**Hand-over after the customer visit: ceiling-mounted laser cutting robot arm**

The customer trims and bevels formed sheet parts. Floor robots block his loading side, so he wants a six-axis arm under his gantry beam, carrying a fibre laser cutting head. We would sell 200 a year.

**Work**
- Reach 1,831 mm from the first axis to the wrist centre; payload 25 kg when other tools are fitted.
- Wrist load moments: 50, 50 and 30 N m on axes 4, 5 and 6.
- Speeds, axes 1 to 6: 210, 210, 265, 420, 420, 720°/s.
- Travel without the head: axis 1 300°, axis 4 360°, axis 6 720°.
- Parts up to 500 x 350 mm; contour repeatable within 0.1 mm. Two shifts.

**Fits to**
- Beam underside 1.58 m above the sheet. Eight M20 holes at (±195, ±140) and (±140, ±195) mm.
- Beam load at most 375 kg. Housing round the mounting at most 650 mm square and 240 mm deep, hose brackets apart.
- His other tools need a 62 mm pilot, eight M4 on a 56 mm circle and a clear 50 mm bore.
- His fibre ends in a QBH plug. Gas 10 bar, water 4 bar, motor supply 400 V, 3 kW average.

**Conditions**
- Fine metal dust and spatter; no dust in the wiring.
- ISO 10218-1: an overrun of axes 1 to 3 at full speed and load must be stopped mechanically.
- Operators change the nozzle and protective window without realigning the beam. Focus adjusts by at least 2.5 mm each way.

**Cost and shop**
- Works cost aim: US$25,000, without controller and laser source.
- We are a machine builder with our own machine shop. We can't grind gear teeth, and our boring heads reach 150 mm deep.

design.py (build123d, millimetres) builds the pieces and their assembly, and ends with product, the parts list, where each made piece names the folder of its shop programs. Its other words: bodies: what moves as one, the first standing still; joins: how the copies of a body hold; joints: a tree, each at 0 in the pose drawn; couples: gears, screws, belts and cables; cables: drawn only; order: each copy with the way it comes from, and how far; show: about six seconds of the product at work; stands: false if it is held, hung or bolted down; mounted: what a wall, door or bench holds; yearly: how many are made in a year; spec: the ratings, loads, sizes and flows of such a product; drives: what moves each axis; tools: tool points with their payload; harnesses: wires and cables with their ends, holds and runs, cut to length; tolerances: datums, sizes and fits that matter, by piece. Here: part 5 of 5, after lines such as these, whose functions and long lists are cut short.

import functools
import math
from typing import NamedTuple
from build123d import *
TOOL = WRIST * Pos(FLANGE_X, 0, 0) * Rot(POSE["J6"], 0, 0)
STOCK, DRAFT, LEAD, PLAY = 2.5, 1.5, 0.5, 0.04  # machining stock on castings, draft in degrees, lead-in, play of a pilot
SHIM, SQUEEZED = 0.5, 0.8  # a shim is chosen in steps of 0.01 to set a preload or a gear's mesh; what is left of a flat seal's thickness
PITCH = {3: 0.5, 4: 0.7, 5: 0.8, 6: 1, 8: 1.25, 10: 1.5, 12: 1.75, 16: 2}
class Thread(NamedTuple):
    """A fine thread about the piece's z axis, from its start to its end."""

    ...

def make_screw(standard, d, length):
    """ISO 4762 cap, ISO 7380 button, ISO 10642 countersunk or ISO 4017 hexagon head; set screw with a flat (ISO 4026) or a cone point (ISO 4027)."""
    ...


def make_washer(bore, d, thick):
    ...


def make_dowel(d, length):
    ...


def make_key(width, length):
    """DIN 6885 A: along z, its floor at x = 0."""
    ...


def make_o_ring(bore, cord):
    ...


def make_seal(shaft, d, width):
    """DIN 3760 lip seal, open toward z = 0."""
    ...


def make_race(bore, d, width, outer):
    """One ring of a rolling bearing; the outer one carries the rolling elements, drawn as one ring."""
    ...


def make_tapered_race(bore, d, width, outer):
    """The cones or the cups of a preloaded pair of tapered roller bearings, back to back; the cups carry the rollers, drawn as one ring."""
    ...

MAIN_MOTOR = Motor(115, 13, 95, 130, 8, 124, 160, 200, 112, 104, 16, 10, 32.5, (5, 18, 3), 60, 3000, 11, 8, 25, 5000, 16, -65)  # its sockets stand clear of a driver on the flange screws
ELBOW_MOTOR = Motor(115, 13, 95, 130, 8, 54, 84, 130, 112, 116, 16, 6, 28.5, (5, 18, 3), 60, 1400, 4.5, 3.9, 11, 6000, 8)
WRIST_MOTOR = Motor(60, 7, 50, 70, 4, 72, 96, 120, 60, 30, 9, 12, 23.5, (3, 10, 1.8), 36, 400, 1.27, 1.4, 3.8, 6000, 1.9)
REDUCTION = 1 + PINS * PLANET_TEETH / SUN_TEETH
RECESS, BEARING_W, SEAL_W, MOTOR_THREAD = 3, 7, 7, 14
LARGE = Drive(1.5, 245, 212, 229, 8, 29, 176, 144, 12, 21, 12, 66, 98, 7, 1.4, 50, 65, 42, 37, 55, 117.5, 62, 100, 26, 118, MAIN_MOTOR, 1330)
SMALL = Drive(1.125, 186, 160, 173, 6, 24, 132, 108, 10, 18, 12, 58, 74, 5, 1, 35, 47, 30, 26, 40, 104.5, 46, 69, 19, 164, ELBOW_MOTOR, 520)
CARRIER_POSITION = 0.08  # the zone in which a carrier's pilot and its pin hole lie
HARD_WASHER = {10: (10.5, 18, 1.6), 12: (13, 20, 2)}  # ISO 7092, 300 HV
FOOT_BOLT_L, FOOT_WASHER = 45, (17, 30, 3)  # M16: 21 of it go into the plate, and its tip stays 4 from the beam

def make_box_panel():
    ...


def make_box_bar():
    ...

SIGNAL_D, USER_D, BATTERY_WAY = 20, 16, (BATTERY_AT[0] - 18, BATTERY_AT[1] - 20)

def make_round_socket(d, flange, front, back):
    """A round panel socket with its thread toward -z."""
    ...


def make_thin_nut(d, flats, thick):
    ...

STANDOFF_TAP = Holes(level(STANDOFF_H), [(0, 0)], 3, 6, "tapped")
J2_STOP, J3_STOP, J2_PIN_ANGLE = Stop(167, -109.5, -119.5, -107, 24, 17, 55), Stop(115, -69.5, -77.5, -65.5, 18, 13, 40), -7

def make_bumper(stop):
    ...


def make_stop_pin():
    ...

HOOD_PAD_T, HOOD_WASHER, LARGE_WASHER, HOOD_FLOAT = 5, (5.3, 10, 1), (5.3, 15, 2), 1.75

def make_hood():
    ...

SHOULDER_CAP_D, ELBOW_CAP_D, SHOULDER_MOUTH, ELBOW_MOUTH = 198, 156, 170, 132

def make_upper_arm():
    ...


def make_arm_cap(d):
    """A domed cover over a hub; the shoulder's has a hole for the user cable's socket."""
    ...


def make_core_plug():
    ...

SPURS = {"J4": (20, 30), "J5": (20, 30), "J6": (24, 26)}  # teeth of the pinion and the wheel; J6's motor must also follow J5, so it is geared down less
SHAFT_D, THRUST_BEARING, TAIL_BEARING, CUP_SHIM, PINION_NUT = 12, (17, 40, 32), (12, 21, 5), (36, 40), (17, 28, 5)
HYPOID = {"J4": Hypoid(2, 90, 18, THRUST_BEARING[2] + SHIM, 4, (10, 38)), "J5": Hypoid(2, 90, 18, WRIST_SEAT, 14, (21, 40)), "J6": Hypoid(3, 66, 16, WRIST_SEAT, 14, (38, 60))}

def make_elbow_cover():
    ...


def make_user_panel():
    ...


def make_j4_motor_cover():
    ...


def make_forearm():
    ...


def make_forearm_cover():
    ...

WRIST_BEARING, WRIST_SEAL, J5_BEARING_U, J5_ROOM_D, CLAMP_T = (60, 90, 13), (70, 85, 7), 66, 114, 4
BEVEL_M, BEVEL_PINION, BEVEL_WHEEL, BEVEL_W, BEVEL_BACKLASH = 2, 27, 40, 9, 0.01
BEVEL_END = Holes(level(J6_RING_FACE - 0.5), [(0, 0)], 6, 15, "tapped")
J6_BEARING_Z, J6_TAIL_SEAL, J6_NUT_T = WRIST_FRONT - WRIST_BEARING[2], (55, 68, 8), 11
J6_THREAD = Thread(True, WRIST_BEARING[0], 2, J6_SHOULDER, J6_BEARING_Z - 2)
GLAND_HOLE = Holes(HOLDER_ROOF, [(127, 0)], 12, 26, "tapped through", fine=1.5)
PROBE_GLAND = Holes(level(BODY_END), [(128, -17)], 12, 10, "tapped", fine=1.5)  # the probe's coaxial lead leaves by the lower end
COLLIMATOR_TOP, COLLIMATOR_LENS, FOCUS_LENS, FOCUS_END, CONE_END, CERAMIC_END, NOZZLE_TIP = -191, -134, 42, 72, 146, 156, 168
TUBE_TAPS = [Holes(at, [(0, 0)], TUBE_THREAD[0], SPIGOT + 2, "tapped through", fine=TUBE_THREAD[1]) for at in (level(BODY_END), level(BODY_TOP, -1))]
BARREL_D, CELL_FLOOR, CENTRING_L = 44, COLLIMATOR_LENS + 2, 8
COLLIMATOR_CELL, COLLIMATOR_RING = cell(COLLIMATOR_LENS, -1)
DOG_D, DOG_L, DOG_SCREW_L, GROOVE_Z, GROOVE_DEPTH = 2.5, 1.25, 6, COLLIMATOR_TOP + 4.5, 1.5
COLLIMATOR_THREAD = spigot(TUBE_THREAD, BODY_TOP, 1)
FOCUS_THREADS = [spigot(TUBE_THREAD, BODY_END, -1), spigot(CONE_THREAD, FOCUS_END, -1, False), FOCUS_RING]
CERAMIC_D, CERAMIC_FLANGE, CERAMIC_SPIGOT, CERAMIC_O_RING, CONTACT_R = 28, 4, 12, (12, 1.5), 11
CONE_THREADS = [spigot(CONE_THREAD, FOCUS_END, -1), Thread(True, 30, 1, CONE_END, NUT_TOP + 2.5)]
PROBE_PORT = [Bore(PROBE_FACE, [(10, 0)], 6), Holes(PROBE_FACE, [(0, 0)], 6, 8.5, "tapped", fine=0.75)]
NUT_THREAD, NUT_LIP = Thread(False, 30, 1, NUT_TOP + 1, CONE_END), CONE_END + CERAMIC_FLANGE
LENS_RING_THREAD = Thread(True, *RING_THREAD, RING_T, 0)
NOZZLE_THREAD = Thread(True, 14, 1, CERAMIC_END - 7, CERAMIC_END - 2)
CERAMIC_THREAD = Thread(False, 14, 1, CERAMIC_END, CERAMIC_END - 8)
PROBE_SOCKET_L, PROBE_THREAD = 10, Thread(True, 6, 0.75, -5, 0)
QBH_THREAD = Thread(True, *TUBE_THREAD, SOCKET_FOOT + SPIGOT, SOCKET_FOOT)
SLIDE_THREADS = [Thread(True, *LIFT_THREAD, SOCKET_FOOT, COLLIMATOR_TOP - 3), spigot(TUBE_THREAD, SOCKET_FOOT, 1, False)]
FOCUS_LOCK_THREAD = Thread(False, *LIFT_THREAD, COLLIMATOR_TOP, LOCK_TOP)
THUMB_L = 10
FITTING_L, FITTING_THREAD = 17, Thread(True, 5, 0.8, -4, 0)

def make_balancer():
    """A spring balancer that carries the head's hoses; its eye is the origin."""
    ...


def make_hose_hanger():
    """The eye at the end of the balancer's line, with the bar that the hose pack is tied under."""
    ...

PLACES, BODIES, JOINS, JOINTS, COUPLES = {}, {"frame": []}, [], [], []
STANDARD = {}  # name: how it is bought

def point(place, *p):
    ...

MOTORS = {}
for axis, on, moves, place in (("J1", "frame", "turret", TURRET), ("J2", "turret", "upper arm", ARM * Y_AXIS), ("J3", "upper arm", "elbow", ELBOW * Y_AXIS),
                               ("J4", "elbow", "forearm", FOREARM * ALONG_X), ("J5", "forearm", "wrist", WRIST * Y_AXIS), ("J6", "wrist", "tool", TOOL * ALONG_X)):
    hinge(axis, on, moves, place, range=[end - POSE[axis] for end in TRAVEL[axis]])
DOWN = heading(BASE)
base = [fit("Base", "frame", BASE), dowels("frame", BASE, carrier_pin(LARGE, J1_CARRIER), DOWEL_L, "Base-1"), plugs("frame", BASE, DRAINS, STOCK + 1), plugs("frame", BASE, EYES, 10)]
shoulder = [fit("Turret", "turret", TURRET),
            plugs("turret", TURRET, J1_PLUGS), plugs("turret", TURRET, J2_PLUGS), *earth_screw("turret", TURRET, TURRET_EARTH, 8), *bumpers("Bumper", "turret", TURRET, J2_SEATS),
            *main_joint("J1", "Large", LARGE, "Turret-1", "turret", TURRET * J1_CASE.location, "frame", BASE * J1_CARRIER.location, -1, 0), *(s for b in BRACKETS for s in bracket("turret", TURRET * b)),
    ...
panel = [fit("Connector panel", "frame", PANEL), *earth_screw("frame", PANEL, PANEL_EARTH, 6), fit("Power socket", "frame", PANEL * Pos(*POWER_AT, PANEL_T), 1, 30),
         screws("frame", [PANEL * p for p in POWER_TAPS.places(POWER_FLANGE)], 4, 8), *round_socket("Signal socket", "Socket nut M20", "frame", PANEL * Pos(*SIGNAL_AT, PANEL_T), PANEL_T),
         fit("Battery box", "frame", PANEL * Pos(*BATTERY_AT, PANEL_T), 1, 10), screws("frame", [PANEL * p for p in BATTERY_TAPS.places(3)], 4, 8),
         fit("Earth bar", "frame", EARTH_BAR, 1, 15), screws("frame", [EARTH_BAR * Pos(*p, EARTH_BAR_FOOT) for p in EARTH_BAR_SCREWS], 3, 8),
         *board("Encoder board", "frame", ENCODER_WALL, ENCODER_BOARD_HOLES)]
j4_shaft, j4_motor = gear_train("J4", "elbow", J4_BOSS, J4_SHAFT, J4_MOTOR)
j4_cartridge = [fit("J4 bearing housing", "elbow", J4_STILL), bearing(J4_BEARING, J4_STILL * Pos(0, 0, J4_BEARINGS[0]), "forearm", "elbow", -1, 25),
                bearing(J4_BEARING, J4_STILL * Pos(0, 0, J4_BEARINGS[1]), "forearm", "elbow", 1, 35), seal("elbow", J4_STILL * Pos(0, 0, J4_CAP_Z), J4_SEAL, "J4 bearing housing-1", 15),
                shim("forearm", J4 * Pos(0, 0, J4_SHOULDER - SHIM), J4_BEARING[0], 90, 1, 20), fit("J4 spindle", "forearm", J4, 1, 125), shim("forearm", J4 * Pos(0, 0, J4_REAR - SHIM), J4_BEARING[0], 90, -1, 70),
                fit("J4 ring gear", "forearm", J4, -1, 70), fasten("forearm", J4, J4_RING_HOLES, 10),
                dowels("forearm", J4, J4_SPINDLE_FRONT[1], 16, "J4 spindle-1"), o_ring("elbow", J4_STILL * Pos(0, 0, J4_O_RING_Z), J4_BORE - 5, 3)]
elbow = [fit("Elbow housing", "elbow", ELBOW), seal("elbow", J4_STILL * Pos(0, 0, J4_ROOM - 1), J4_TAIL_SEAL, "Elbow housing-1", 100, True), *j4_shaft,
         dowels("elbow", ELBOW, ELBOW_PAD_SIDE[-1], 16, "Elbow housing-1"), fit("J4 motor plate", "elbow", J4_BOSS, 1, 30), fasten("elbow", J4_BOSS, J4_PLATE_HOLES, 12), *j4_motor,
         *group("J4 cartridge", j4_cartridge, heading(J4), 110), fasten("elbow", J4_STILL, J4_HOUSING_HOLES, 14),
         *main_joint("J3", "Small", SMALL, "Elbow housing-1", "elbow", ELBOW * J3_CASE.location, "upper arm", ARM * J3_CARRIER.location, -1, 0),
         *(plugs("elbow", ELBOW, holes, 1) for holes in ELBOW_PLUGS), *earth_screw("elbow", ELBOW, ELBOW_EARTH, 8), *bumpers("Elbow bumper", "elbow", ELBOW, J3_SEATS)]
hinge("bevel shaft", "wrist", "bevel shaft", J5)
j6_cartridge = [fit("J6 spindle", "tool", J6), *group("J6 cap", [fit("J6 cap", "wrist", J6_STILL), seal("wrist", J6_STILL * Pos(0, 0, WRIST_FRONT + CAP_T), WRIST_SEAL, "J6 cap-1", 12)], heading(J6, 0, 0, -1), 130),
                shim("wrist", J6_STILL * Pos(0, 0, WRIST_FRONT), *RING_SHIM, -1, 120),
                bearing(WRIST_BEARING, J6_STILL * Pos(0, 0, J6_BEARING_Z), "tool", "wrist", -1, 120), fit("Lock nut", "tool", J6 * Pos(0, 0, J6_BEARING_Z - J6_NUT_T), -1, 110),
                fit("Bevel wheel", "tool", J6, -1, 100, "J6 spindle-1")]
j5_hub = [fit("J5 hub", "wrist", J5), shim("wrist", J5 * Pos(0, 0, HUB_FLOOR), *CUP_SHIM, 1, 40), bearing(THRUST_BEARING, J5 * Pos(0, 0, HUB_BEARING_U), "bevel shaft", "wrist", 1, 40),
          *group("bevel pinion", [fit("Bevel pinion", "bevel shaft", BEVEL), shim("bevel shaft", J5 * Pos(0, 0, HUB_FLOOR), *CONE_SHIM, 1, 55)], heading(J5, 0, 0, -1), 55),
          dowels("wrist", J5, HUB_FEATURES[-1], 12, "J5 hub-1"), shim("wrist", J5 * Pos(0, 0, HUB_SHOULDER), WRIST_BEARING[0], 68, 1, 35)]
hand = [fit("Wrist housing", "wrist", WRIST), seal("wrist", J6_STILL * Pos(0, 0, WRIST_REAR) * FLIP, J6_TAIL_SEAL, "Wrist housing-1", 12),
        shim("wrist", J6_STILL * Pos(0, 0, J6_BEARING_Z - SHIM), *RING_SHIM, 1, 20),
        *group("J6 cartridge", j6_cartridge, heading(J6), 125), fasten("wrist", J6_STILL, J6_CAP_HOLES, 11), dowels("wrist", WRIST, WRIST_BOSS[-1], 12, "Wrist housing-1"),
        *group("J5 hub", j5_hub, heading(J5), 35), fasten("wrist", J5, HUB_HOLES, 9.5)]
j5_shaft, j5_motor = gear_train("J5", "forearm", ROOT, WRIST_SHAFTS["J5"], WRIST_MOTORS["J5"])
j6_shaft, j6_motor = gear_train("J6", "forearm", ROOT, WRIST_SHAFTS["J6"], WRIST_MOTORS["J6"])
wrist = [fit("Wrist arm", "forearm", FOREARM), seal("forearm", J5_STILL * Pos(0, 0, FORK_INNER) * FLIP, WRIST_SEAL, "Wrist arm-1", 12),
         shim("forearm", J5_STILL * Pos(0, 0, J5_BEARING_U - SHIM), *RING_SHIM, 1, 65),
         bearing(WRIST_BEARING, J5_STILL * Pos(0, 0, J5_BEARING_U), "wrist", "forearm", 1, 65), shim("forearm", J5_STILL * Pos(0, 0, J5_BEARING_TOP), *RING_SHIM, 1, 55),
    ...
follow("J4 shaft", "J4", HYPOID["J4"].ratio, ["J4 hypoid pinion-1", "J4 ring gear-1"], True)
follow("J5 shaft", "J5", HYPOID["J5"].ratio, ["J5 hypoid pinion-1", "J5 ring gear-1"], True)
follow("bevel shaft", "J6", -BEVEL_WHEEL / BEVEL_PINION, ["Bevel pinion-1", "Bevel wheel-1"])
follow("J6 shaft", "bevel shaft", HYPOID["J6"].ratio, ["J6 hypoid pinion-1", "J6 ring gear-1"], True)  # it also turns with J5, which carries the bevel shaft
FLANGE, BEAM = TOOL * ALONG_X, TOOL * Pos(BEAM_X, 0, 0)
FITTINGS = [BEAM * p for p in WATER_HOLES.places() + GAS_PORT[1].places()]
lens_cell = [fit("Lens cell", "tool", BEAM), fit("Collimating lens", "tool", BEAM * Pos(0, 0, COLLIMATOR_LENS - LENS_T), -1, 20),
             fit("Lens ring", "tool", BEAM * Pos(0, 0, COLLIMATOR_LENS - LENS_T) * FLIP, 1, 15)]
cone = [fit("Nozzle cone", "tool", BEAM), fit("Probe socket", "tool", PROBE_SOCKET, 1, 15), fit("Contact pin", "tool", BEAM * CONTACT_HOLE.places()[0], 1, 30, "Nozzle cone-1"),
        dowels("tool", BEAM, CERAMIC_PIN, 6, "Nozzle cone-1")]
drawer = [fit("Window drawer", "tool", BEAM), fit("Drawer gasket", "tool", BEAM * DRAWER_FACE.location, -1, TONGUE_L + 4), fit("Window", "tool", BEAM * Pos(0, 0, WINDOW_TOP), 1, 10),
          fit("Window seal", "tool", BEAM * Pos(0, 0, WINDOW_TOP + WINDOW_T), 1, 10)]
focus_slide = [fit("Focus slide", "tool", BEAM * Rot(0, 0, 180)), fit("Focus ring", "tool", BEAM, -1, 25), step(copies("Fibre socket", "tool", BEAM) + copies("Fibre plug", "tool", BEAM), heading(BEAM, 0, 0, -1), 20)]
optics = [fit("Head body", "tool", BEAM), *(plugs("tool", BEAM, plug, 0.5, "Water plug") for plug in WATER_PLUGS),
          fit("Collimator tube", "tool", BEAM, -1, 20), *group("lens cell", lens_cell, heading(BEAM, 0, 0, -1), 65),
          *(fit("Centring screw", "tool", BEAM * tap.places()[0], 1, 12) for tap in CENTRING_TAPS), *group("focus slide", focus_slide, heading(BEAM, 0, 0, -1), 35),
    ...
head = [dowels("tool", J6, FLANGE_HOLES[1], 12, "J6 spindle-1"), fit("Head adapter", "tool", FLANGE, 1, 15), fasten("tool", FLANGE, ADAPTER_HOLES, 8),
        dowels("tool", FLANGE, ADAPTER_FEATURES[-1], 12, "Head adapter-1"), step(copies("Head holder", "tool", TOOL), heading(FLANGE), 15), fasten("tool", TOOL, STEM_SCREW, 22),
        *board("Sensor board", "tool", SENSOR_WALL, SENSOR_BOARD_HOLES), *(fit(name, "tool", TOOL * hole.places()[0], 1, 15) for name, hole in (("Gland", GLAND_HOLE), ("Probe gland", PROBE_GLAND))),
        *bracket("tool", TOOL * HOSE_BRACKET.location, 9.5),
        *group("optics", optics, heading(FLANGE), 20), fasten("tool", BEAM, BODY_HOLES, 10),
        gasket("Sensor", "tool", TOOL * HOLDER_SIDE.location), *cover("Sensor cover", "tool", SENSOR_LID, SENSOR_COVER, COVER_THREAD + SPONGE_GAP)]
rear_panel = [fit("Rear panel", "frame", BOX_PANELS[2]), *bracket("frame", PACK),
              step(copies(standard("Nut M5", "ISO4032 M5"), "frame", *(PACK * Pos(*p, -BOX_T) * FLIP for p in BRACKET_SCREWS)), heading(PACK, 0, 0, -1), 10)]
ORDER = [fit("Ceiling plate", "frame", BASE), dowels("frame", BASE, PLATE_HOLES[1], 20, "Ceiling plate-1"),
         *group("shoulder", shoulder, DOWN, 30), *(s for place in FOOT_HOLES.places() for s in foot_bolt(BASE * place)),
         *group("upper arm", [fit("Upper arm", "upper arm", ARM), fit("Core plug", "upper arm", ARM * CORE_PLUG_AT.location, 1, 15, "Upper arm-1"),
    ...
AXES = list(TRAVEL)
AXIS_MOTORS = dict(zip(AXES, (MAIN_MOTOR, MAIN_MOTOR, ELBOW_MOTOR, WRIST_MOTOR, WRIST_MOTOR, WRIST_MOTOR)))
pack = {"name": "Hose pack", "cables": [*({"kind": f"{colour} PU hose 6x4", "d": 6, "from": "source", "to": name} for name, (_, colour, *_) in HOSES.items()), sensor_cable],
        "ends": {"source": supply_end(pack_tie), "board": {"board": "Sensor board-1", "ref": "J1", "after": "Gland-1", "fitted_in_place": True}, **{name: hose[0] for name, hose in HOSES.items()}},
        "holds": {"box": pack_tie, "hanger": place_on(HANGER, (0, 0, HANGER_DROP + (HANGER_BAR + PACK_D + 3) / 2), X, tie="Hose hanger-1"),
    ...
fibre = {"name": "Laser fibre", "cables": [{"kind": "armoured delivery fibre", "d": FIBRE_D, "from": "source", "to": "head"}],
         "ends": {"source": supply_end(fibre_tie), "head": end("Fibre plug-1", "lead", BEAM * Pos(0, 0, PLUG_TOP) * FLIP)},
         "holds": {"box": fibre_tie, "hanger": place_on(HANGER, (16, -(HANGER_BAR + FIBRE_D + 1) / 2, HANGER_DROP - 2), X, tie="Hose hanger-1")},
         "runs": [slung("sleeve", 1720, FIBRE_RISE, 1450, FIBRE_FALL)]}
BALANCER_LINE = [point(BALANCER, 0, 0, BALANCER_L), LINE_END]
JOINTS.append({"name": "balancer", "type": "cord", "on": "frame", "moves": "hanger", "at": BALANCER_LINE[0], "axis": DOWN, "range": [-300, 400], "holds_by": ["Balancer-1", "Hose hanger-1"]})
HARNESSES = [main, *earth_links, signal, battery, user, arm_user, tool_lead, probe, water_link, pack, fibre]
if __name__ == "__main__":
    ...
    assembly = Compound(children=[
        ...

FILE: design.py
        *[place * make_upper_arm() for place in PLACES["Upper arm"]],  # Upper arm
        *[place * make_core_plug() for place in PLACES["Core plug"]],  # Core plug
        *[place * make_stop_pin() for place in PLACES["Stop pin"]],  # Stop pin
        *[place * make_bumper(J2_STOP) for place in PLACES["Bumper"]],  # Bumper
        *[place * make_bumper(J3_STOP) for place in PLACES["Elbow bumper"]],  # Elbow bumper
        *[place * make_washer(*HARD_WASHER[10]) for place in PLACES["Hard washer M10"]],  # Hard washer M10
        *[place * make_forearm() for place in PLACES["Forearm"]],  # Forearm
        *[place * make_user_panel() for place in PLACES["User panel"]],  # User panel
        *[place * make_round_socket(USER_D, 24, 14, 10) for place in PLACES["User socket"]],  # User socket
        *[place * make_thin_nut(USER_D, 19, 3) for place in PLACES["Socket nut M16"]],  # Socket nut M16
        *[place * make_round_socket(USER_D, 24, 14, 10) for place in PLACES["Parking socket"]],  # Parking socket
        *[place * make_arm_cap(SHOULDER_CAP_D) for place in PLACES["Shoulder cap"]],  # Shoulder cap
        *[place * make_arm_cap(ELBOW_CAP_D) for place in PLACES["Elbow cap"]],  # Elbow cap
        *[place * make_elbow_cover() for place in PLACES["Elbow cover"]],  # Elbow cover
        *[place * make_forearm_cover() for place in PLACES["Forearm cover"]],  # Forearm cover
        *[place * make_j4_motor_cover() for place in PLACES["J4 motor cover"]],  # J4 motor cover
        *[place * make_hood() for place in PLACES["Hood"]],  # Hood
        *[place * make_washer(*HOOD_WASHER) for place in PLACES["Hood washer"]],  # Hood washer
        *[place * make_washer(*LARGE_WASHER) for place in PLACES["Large washer"]],  # Large washer
        *[place * make_box_panel() for place in PLACES["Box panel"]],  # Box panel
        *[place * make_box_bar() for place in PLACES["Box bar"]],  # Box bar
        *[place * make_balancer() for place in PLACES["Balancer"]],  # Balancer
        *[place * make_hose_hanger() for place in PLACES["Hose hanger"]],  # Hose hanger
        *[place * make_screw("ISO7380", 4, 10) for place in PLACES["Button screw M4x10"]],  # Button screw M4x10
        *[place * make_screw("ISO7380", 5, 8) for place in PLACES["Button screw M5x8"]],  # Button screw M5x8
        *[place * make_screw("ISO7380", 6, 12) for place in PLACES["Button screw M6x12"]],  # Button screw M6x12
        *[place * make_screw("ISO4762", 3, 6) for place in PLACES["Cap screw M3x6"]],  # Cap screw M3x6
        *[place * make_screw("ISO4762", 3, 8) for place in PLACES["Cap screw M3x8"]],  # Cap screw M3x8
        *[place * make_screw("ISO4762", 3, 10) for place in PLACES["Cap screw M3x10"]],  # Cap screw M3x10
        *[place * make_screw("ISO4762", 4, 8) for place in PLACES["Cap screw M4x8"]],  # Cap screw M4x8
        *[place * make_screw("ISO4762", 4, 10) for place in PLACES["Cap screw M4x10"]],  # Cap screw M4x10
        *[place * make_screw("ISO4762", 4, 12) for place in PLACES["Cap screw M4x12"]],  # Cap screw M4x12
        *[place * make_screw("ISO4762", 4, 16) for place in PLACES["Cap screw M4x16"]],  # Cap screw M4x16
        *[place * make_screw("ISO4762", 4, 35) for place in PLACES["Cap screw M4x35"]],  # Cap screw M4x35
        *[place * make_screw("ISO4762", 4, 50) for place in PLACES["Cap screw M4x50"]],  # Cap screw M4x50
        *[place * make_screw("ISO4762", 5, 12) for place in PLACES["Cap screw M5x12"]],  # Cap screw M5x12
        *[place * make_screw("ISO4762", 5, 16) for place in PLACES["Cap screw M5x16"]],  # Cap screw M5x16
        *[place * make_screw("ISO4762", 5, 20) for place in PLACES["Cap screw M5x20"]],  # Cap screw M5x20
        *[place * make_screw("ISO4762", 5, 35) for place in PLACES["Cap screw M5x35"]],  # Cap screw M5x35
        *[place * make_screw("ISO4762", 6, 16) for place in PLACES["Cap screw M6x16"]],  # Cap screw M6x16
        *[place * make_screw("ISO4762", 6, 20) for place in PLACES["Cap screw M6x20"]],  # Cap screw M6x20
        *[place * make_screw("ISO4762", 6, 25) for place in PLACES["Cap screw M6x25"]],  # Cap screw M6x25
        *[place * make_screw("ISO4762", 6, 60) for place in PLACES["Cap screw M6x60"]],  # Cap screw M6x60
        *[place * make_screw("ISO4762", 8, 25) for place in PLACES["Cap screw M8x25"]],  # Cap screw M8x25
        *[place * make_screw("ISO4762", 8, 30) for place in PLACES["Cap screw M8x30"]],  # Cap screw M8x30
        *[place * make_screw("ISO4762", 10, 30) for place in PLACES["Cap screw M10x30"]],  # Cap screw M10x30
        *[place * make_screw("ISO4762", 10, 40) for place in PLACES["Cap screw M10x40"]],  # Cap screw M10x40
        *[place * make_screw("ISO4762", 12, 35) for place in PLACES["Cap screw M12x35"]],  # Cap screw M12x35
        *[place * make_screw("ISO4762", 12, 40) for place in PLACES["Cap screw M12x40"]],  # Cap screw M12x40
        *[place * make_screw("ISO10642", 4, 12) for place in PLACES["Countersunk screw M4x12"]],  # Countersunk screw M4x12
        *[place * make_dowel(2, 6) for place in PLACES["Dowel 2x6"]],  # Dowel 2x6
        *[place * make_dowel(4, 12) for place in PLACES["Dowel 4x12"]],  # Dowel 4x12
        *[place * make_dowel(4, 16) for place in PLACES["Dowel 4x16"]],  # Dowel 4x16
        *[place * make_dowel(5, 16) for place in PLACES["Dowel 5x16"]],  # Dowel 5x16
        *[place * make_dowel(5, 45) for place in PLACES["Dowel 5x45"]],  # Dowel 5x45
        *[place * make_dowel(6, 20) for place in PLACES["Dowel 6x20"]],  # Dowel 6x20
        *[place * make_dowel(10, 20) for place in PLACES["Dowel 10x20"]],  # Dowel 10x20
        *[place * make_screw("ISO4762", 4, 6) for place in PLACES["Earth screw M4x6"]],  # Earth screw M4x6
        *[place * make_screw("ISO4762", 4, 8) for place in PLACES["Earth screw M4x8"]],  # Earth screw M4x8
        *[place * make_screw("ISO4017", 16, FOOT_BOLT_L) for place in PLACES["Hexagon bolt M16x45"]],  # Hexagon bolt M16x45
        *[place * make_race(50, 65, 7, False) for place in PLACES["Inner ring 50x65x7"]],  # Inner ring 50x65x7
        *[place * make_race(12, 21, 5, False) for place in PLACES["Inner ring 12x21x5"]],  # Inner ring 12x21x5
        *[place * make_race(80, 110, 16, False) for place in PLACES["Inner ring 80x110x16"]],  # Inner ring 80x110x16
        *[place * make_race(35, 47, 7, False) for place in PLACES["Inner ring 35x47x7"]],  # Inner ring 35x47x7
        *[place * make_race(60, 90, 13, False) for place in PLACES["Inner ring 60x90x13"]],  # Inner ring 60x90x13
        *[place * make_tapered_race(*THRUST_BEARING, False) for place in PLACES["Inner ring 17x40x32"]],  # Inner ring 17x40x32
        *[place * make_race(30, 47, 9, False) for place in PLACES["Inner ring 30x47x9"]],  # Inner ring 30x47x9
        *[place * make_key(5, 18) for place in PLACES["Key 5x5x18"]],  # Key 5x5x18
        *[place * make_key(4, 8) for place in PLACES["Key 4x4x8"]],  # Key 4x4x8
        *[place * make_key(3, 10) for place in PLACES["Key 3x3x10"]],  # Key 3x3x10
        *[place * make_seal(42, 55, 7) for place in PLACES["Lip seal 42x55x7"]],  # Lip seal 42x55x7
        *[place * make_seal(95, 115, 9) for place in PLACES["Lip seal 95x115x9"]],  # Lip seal 95x115x9
        *[place * make_seal(58, 72, 8) for place in PLACES["Lip seal 58x72x8"]],  # Lip seal 58x72x8
        *[place * make_seal(30, 40, 7) for place in PLACES["Lip seal 30x40x7"]],  # Lip seal 30x40x7
        *[place * make_seal(70, 85, 7) for place in PLACES["Lip seal 70x85x7"]],  # Lip seal 70x85x7
        *[place * make_seal(55, 68, 8) for place in PLACES["Lip seal 55x68x8"]],  # Lip seal 55x68x8
        *[place * make_thin_nut(5, 8, 4.7) for place in PLACES["Nut M5"]],  # Nut M5
        *[place * make_o_ring(*CERAMIC_O_RING) for place in PLACES["O-ring 12x1.5"]],  # O-ring 12x1.5
        *[place * make_o_ring(36, 2.5) for place in PLACES["O-ring 36x2.5"]],  # O-ring 36x2.5
        *[place * make_o_ring(60, 2.5) for place in PLACES["O-ring 60x2.5"]],  # O-ring 60x2.5
        *[place * make_o_ring(129, 3) for place in PLACES["O-ring 129x3"]],  # O-ring 129x3
        *[place * make_o_ring(155, 3) for place in PLACES["O-ring 155x3"]],  # O-ring 155x3
        *[place * make_o_ring(207, 3) for place in PLACES["O-ring 207x3"]],  # O-ring 207x3
        *[place * make_race(50, 65, 7, True) for place in PLACES["Outer ring 50x65x7"]],  # Outer ring 50x65x7
        *[place * make_race(12, 21, 5, True) for place in PLACES["Outer ring 12x21x5"]],  # Outer ring 12x21x5
        *[place * make_race(80, 110, 16, True) for place in PLACES["Outer ring 80x110x16"]],  # Outer ring 80x110x16
        *[place * make_race(35, 47, 7, True) for place in PLACES["Outer ring 35x47x7"]],  # Outer ring 35x47x7
        *[place * make_race(60, 90, 13, True) for place in PLACES["Outer ring 60x90x13"]],  # Outer ring 60x90x13
        *[place * make_tapered_race(*THRUST_BEARING, True) for place in PLACES["Outer ring 17x40x32"]],  # Outer ring 17x40x32
        *[place * make_race(30, 47, 9, True) for place in PLACES["Outer ring 30x47x9"]],  # Outer ring 30x47x9
        *[place * make_screw("ISO4026", 8, 8) for place in PLACES["Plug screw M8x8"]],  # Plug screw M8x8
        *[place * make_washer(80, 90, SHIM) for place in PLACES["Shim 80x90"]],  # Shim 80x90
        *[place * make_washer(17, 24, SHIM) for place in PLACES["Shim 17x24"]],  # Shim 17x24
        *[place * make_washer(36, 40, SHIM) for place in PLACES["Shim 36x40"]],  # Shim 36x40
        *[place * make_washer(60, 68, SHIM) for place in PLACES["Shim 60x68"]],  # Shim 60x68
        *[place * make_washer(86, 90, SHIM) for place in PLACES["Shim 86x90"]],  # Shim 86x90
        *[place * make_washer(5.3, 20, 1.6) for place in PLACES["Washer 5x20"]],  # Washer 5x20
        *[place * make_washer(3.2, 12, 1) for place in PLACES["Washer 3x12"]],  # Washer 3x12
        *[place * make_washer(6.4, 22, 2.5) for place in PLACES["Washer 6x22"]],  # Washer 6x22
        *[place * make_screw("ISO4026", 8, 8) for place in PLACES["Water plug M8x8"]],  # Water plug M8x8
    ])


# ---------------------------------------------------------------- Product
YELLOW, BLACK, GREY, SILVER = "#f2dc3c paint", "black paint", "#77736b paint", "anodised aluminium"
CAST_ALLOY, ALLOY, GEAR_STEEL, SHAFT_STEEL, SHEET_STEEL = "aluminium A356", "aluminium 6061-T6", "case-hardening steel 16MnCr5", "alloy steel 42CrMo4", "steel DC01"

MADE = {  # name: material, finish, fine threads
    "Ceiling plate": ("mild steel S235", GREY), "Box panel": (SHEET_STEEL, GREY), "Rear panel": (SHEET_STEEL, GREY), "Box bar": ("mild steel S235", BLACK),
    "Base": ("cast iron", BLACK), "J1 stop": ("structural steel S355", BLACK), "Connector panel": ("mild steel S235", BLACK), "Encoder board": ("FR4", "green plastic"),
    "Turret": ("cast iron", YELLOW), "Hood": (CAST_ALLOY, YELLOW), "Cable bracket": ("stainless steel 304", "stainless steel"),
    "Large centre wheel": (GEAR_STEEL, "steel"), "Large pinion": (GEAR_STEEL, "steel"), "Large cable tube": ("steel C45", "steel"),
    "Small centre wheel": (GEAR_STEEL, "steel"), "Small pinion": (GEAR_STEEL, "steel"), "Small cable tube": ("steel C45", "steel"),
    "Upper arm": (CAST_ALLOY, YELLOW), "Shoulder cap": ("aluminium 3003-H14", YELLOW), "Elbow cap": ("aluminium 3003-H14", YELLOW), "Core plug": (ALLOY, BLACK),
    "Elbow housing": (CAST_ALLOY, YELLOW), "Elbow cover": ("aluminium 5052-H32", YELLOW), "User panel": ("aluminium 5052-H32", BLACK),
    "J4 motor plate": (ALLOY, "aluminium"), "J4 motor cover": ("PC", "black plastic"), "J4 bearing housing": ("steel C45", "blackened steel"), "J4 spindle": (SHAFT_STEEL, "steel"),
    "Bearing spacer": (ALLOY, "aluminium"), "Spur wheel": (GEAR_STEEL, "steel"), "Spur pinion": (GEAR_STEEL, "steel"),
    "J6 spur wheel": (GEAR_STEEL, "steel"), "J6 spur pinion": (GEAR_STEEL, "steel"),
    "Forearm": (CAST_ALLOY, YELLOW), "Forearm cover": ("aluminium 5052-H32", YELLOW), "Wrist motor plate": (ALLOY, BLACK),
    "Wrist arm": (CAST_ALLOY, BLACK), "Wrist cover": ("aluminium 5052-H32", BLACK), "Wrist gasket": ("rubber NBR", "black rubber"),
    "J5 hub": (SHAFT_STEEL, "blackened steel"), "Clamp ring": ("steel C45", "steel"),
    "Wrist housing": (CAST_ALLOY, BLACK), "J6 spindle": (SHAFT_STEEL, "steel", J6_THREAD), "J6 cap": (ALLOY, BLACK),
    "Head adapter": (ALLOY, SILVER), "Head holder": (ALLOY, SILVER, GLAND_HOLE, PROBE_GLAND), "Head body": (ALLOY, SILVER, *TUBE_TAPS), "Sensor cover": ("aluminium 5052-H32", SILVER),
    "Sensor board": ("FR4", "green plastic"), "Collimator tube": (ALLOY, SILVER, COLLIMATOR_THREAD), "Focus tube": (ALLOY, SILVER, *FOCUS_THREADS),
    "Nozzle cone": (ALLOY, SILVER, *CONE_THREADS, PROBE_PORT[1]), "Focus ring": (ALLOY, SILVER, FOCUS_LOCK_THREAD),
    "Lens cell": (ALLOY, SILVER, COLLIMATOR_RING), "Focus slide": (ALLOY, SILVER, *SLIDE_THREADS), "Lens ring": (ALLOY, "aluminium", LENS_RING_THREAD), "Nozzle": ("copper", "chrome", NOZZLE_THREAD),
    "Window drawer": (ALLOY, "black anodised aluminium"), "Ceramic nut": ("stainless steel 303", "stainless steel", NUT_THREAD),
    "Stop pin": (SHAFT_STEEL, "blackened steel"), "Bumper": ("mild steel S235", "zinc steel"), "Elbow bumper": ("mild steel S235", "zinc steel"),
    **{f"{name} gasket": ("foam", "black foam") for name in ("Panel", "Shoulder cap", "Elbow cap", "Elbow cover", "User panel", "Forearm", "Sensor", "Drawer")}}


def bought(what, finish, material, grams=None, *threaded):
    return {"bought": what, "finish": finish, "material": material, **({"grams": grams} if grams else {}), **({"threads": [t for f in threaded for t in f.threads()]} if threaded else {})}


BOUGHT = {
    "Power socket": bought("heavy-duty bulkhead socket 10 B, modular: module A 20 poles 16 A 500 V, module B 17 poles 10 A 160 V, two earth terminals", "grey paint", "aluminium", 160),
    "Earth bar": bought("earth bar, 12 push-in terminals for 0.2 to 2.5 mm2", "green plastic", "brass", 30),
    "Signal socket": bought("M23 panel socket, 19 poles", "nickel", "brass", 60, Thread(True, SIGNAL_D, 1.5, -12, 0)),
    "User socket": bought("M12 panel socket, A-coded, 5 poles", "white plastic", "brass", 20, Thread(True, USER_D, 1.5, -10, 0)),
    "Parking socket": bought("blank M12 parking socket", "black plastic", "PA6", 6, Thread(True, USER_D, 1.5, -10, 0)),
    "Socket nut M20": bought("lock nut M20x1.5", "nickel", "brass", None, Thread(False, SIGNAL_D, 1.5, 0, 3)),
    "Socket nut M16": bought("lock nut M16x1.5", "nickel", "brass", None, Thread(False, USER_D, 1.5, 0, 3)),
    "Battery box": bought("battery box with four C cells, 6 V", "black plastic", "ABS", 340),
    "Stand-off": bought("stand-off M3x12, male and female", "brass", "brass", None, STANDOFF_TAP, Thread(True, 3, 0.5, -3, 0)),
    "Lock washer M4": bought("DIN 6798 A serrated lock washer M4", "zinc steel", "steel"),
    **{f"Hard washer M{d}": bought(f"ISO 7092 washer M{d}, 300 HV", "blackened steel", "steel") for d in HARD_WASHER},
    "Foot washer": {"bought": "ISO7089 M16"}, "Hood washer": {"bought": "ISO7089 M5"}, "Large washer": bought("DIN 7349 heavy washer M5", "blackened steel", "steel"),
    "Gland": {"bought": "GLAND M12", "finish": "black plastic"},
    "Probe gland": bought("cable gland with M12x1.5 thread and reducing insert, 1 to 5 mm", "black plastic", "PA6", 4, Thread(True, 12, 1.5, -8, 0)),
    "Blanking plug": bought("blanking plug for a hole of 86 in a wall of 8", "black rubber", "silicone"),
    "Elbow grommet": bought("slit cable grommet", "black rubber", "rubber"),
    "Lock nut": bought("bearing lock nut KM 12, self-locking", "steel", "steel", None, Thread(False, WRIST_BEARING[0], 2, 0, J6_NUT_T)),
    "Pinion nut": bought("bearing lock nut KM 3, self-locking", "steel", "steel", None, Thread(False, PINION_NUT[0], 1, 0, PINION_NUT[2])),
    **{f"Bevel {part}": bought(f"bevel gear pair, module {BEVEL_M}, {BEVEL_PINION} and {BEVEL_WHEEL} teeth, hardened and lapped", "steel", "steel", None, *[BEVEL_END] * (part == "pinion"))
       for part in ("pinion", "wheel")},
    **{f"{axis} {part}": bought(f"{axis} hypoid reducer set {h.ratio}:1, {h.pinion_teeth} and {h.ring_teeth} teeth, hardened and lapped", "steel", "steel", None, *[h.thread] * (part == "hypoid pinion"))
       for axis, h in HYPOID.items() for part in ("hypoid pinion", "ring gear")},
    "Collimating lens": bought("fused silica lens, 30 mm, f 100", "clear", "glass"), "Focusing lens": bought("fused silica lens, 30 mm, f 125", "clear", "glass"),
    "Window": bought("fused silica protective window 25.4x4", "clear", "glass"), "Window seal": bought("FKM face seal 25.4x21x3.6, PTFE-coated", "black rubber", "rubber FKM"),
    "Ceramic ring": bought("ceramic nozzle holder, 28 mm, M14x1, with sensor contact", "white plastic", "ceramic", 14, CERAMIC_THREAD),
    "Probe socket": bought("insulated SMA socket with M6x0.75 thread", "gold", "brass", 3, PROBE_THREAD), "Contact pin": bought("double-ended spring contact pin in a PTFE sleeve for a 3 mm hole", "white plastic", "PTFE", 1),
    "Fibre socket": bought("QBH fibre connector, plug and receptacle", "stainless steel", "stainless steel", 260, QBH_THREAD), "Fibre plug": bought("QBH fibre connector, plug and receptacle", "stainless steel", "stainless steel", 220),
    "Centring screw": bought("cone-point set screw ISO 4027 M3x8", "stainless steel", "stainless steel", None, Thread(True, 3, PITCH[3], 1.2 - CENTRING_L, 0)),
    "Thumb screw": bought("knurled thumb screw M6x10 with brass tip", "blackened steel", "steel", None, Thread(True, 6, PITCH[6], 2.5, THUMB_L)),
    "Dog screw": bought("dog-point set screw ISO 4028 M4x6, with locking patch", "stainless steel", "stainless steel", None, Thread(True, 4, PITCH[4], DOG_L + 0.4, DOG_SCREW_L)),
    "Push-in fitting": bought("push-in fitting M5, 6 mm", "nickel", "brass", 6, FITTING_THREAD),
    "Balancer": bought("spring balancer 0.5 to 1.5 kg, 2 m, with hose hanger", "#e08a2a paint", "steel", 1100), "Hose hanger": bought("spring balancer 0.5 to 1.5 kg, 2 m, with hose hanger", "black plastic", "PA6")}
for size, m, grams in (("Large", MAIN_MOTOR, (5600, 2900, 1600, 400)), ("Small", ELBOW_MOTOR, (2700, 1300, 1100, 400)), ("Wrist", WRIST_MOTOR, (900, 380, 350, 70))):
    rating = f"AC servo motor 400 V {m.watts} W, {m.torque} N m, {m.amps} A, {m.peak} N m at peak, up to {m.rpm} rpm, with {m.brake_torque} N m 24 V brake, absolute encoder and IP67 sockets"
    for part, g in zip(("stator", "rotor", "brake", "encoder"), grams):
        BOUGHT[f"{size} motor {part}"] = bought(rating, {"encoder": "#d23c46 plastic", "rotor": "steel"}.get(part, BLACK), "steel", g, *[m.end_hole] * (part == "rotor"))
for size, d in (("Large", LARGE), ("Small", SMALL)):
    for part, threaded in {"case": [], "carrier": [d.carrier_taps, d.tube_taps], "sleeve": [d.wheel_taps], "crank": [], "disc A": [], "disc B": []}.items():
        BOUGHT[f"{size} reducer {part}"] = bought(f"hollow cycloidal reducer {d.case_d} mm, {REDUCTION}:1, {d.torque} N m rated, {2.5 * d.torque:.0f} N m to start and stop, with main bearings and output seal",
                                                  "blackened steel" if part == "case" else "steel", "steel", None, *threaded)
for name in PLACES:
    kind, _, size = name.rpartition(" ")
    if kind.endswith("er ring"):
        BOUGHT[name] = bought({"60x90x13": "crossed roller bearing ", "80x110x16": "angular contact ball bearing ",
                               "17x40x32": "matched pair of tapered roller bearings 30203, back to back, "}.get(size, "ball bearing ") + size, "steel", "steel")
    elif kind == "Lip seal":
        BOUGHT[name] = bought(f"DIN 3760 lip seal {size}", "black rubber", "rubber NBR")
    elif kind in ("Key", "Washer", "Shim"):
        BOUGHT[name] = bought({"Key": "DIN 6885 parallel key ", "Washer": "shaft end washer ", "Shim": "shim ring "}[kind] + size, "steel", "steel")

# What a drive gives is its motor's torque through its gearing
CYCLOIDAL_EFFICIENCY, HYPOID_EFFICIENCY = 0.85, 0.7
GEARING = {"J1": LARGE.ratio, "J2": LARGE.ratio, "J3": SMALL.ratio, **{axis: SPURS[axis][1] / SPURS[axis][0] * h.ratio for axis, h in HYPOID.items()}}
GEARING["J6"] *= BEVEL_WHEEL / BEVEL_PINION
SPEEDS = {"J1": 210, "J2": 210, "J3": 265, "J4": 420, "J5": 420, "J6": 720}  # degrees a second
GAIN = {axis: ratio * (HYPOID_EFFICIENCY if axis in HYPOID else CYCLOIDAL_EFFICIENCY) for axis, ratio in GEARING.items()}

CUT_PATH = [(13.2, -2.3, -0.2, 7, 7.5, -7), (18.6, 9.6, -8.7, 21, 11.4, -17.4), (20.7, 22, -20.1, 35, 20.3, -30.1), (38, 19.1, -18.3, 7, 20.9, -7),
            (55.7, 22, -20.1, -25, 20.8, 20), (57.5, 9.6, -8.7, -9, 11.5, 5.4), (62.8, -2.3, -0.2, 7, 7.5, -7), (38, -4.8, 4.7, 7, -9, -7)]
STRAIGHT, ROLLED = (38, 4, -2, 7, 3, -7), (38, 4, -2, 187, 3, -187)


def true_to_pilot(d):
    """A reducer is ordered with its carrier's pin hole and pilot so placed that both go into the link at once."""
    face, pilot, pin = [d.carrier_d / 2 - 4, 0, 0], [(d.carrier_d - PLAY) / 2, 0, RECESS / 2], point(Pos(*d.dowel_spot[0]), 0, 0, RECESS)
    return {"datums": [face, pilot, pin], "features": [{"at": at, "position": CARRIER_POSITION} for at in (pilot, pin)]}


def move(angles, seconds):
    return {"move": dict(zip(AXES, angles)), "seconds": seconds}


product = {
    "name": "Ceiling-mounted laser cutting robot arm",
    "yearly": 200,
    "pieces": {**{name: {"folder": name.lower().replace(" ", "_"), "material": material, "finish": finish, **({"threads": [t for f in threaded for t in f.threads()]} if threaded else {})}
                  for name, (material, finish, *threaded) in MADE.items()},
               **BOUGHT, **{name: {"bought": what, **({} if "ORING" in what else {"finish": "blackened steel"})} for name, what in STANDARD.items()},
               "Water plug M8x8": bought("ISO4026 M8x8", "stainless steel", "stainless steel")},
    "bodies": BODIES,
    "joins": JOINS,
    "joints": JOINTS,
    "couples": COUPLES,
    "drives": [{"joint": axis, "by": MOTORS[axis][1][:2], "rated": int(m.torque * GAIN[axis]), "peak": int(m.peak * GAIN[axis]), "speed": SPEEDS[axis], "brake": True,
                **({"with": "J5"} if axis == "J6" else {})} for axis, m in AXIS_MOTORS.items()],
    "tools": [{"on": "J6 spindle-1", "at": point(TOOL, 0, 0, 0), "payload_kg": 25}],
    "tolerances": {"Large reducer carrier": true_to_pilot(LARGE), "Small reducer carrier": true_to_pilot(SMALL)},
    "harnesses": HARNESSES,
    "cables": [{"d": 2, "finish": "steel", "through": [[body, at, DOWN] for body, at in zip(("frame", "hanger"), BALANCER_LINE)]}],
    "order": ORDER,
    "show": [move(CUT_PATH[0], 0.5), *({**move(corner, 0.4), "steady": True} for corner in CUT_PATH[1:] + CUT_PATH[:1]), move(STRAIGHT, 0.3), move(ROLLED, 0.8), move(STRAIGHT, 0.8), move([0] * 6, 0.5)],
    "stands": False,
    "mounted": ["Ceiling plate-1", "Balancer-1"],
    "spec": {"grams": 332000, "volts": 400, "watts": 3000,  # the arm's 250 kg, and an estimate of 82 kg for the ceiling plate, the box and the head
             "flows": [{"of": "air", "bar": 10, "in": point(FITTINGS[2], 0, 0, FITTING_L - 1), "out": point(BEAM, 0, 0, NOZZLE_TIP - 1), "bore": 1.9},
                       {"of": "water", "bar": 4, "in": point(FITTINGS[0], 0, 0, FITTING_L - 1), "out": point(FITTINGS[1], 0, 0, FITTING_L - 1), "bore": 2.5}]},
}
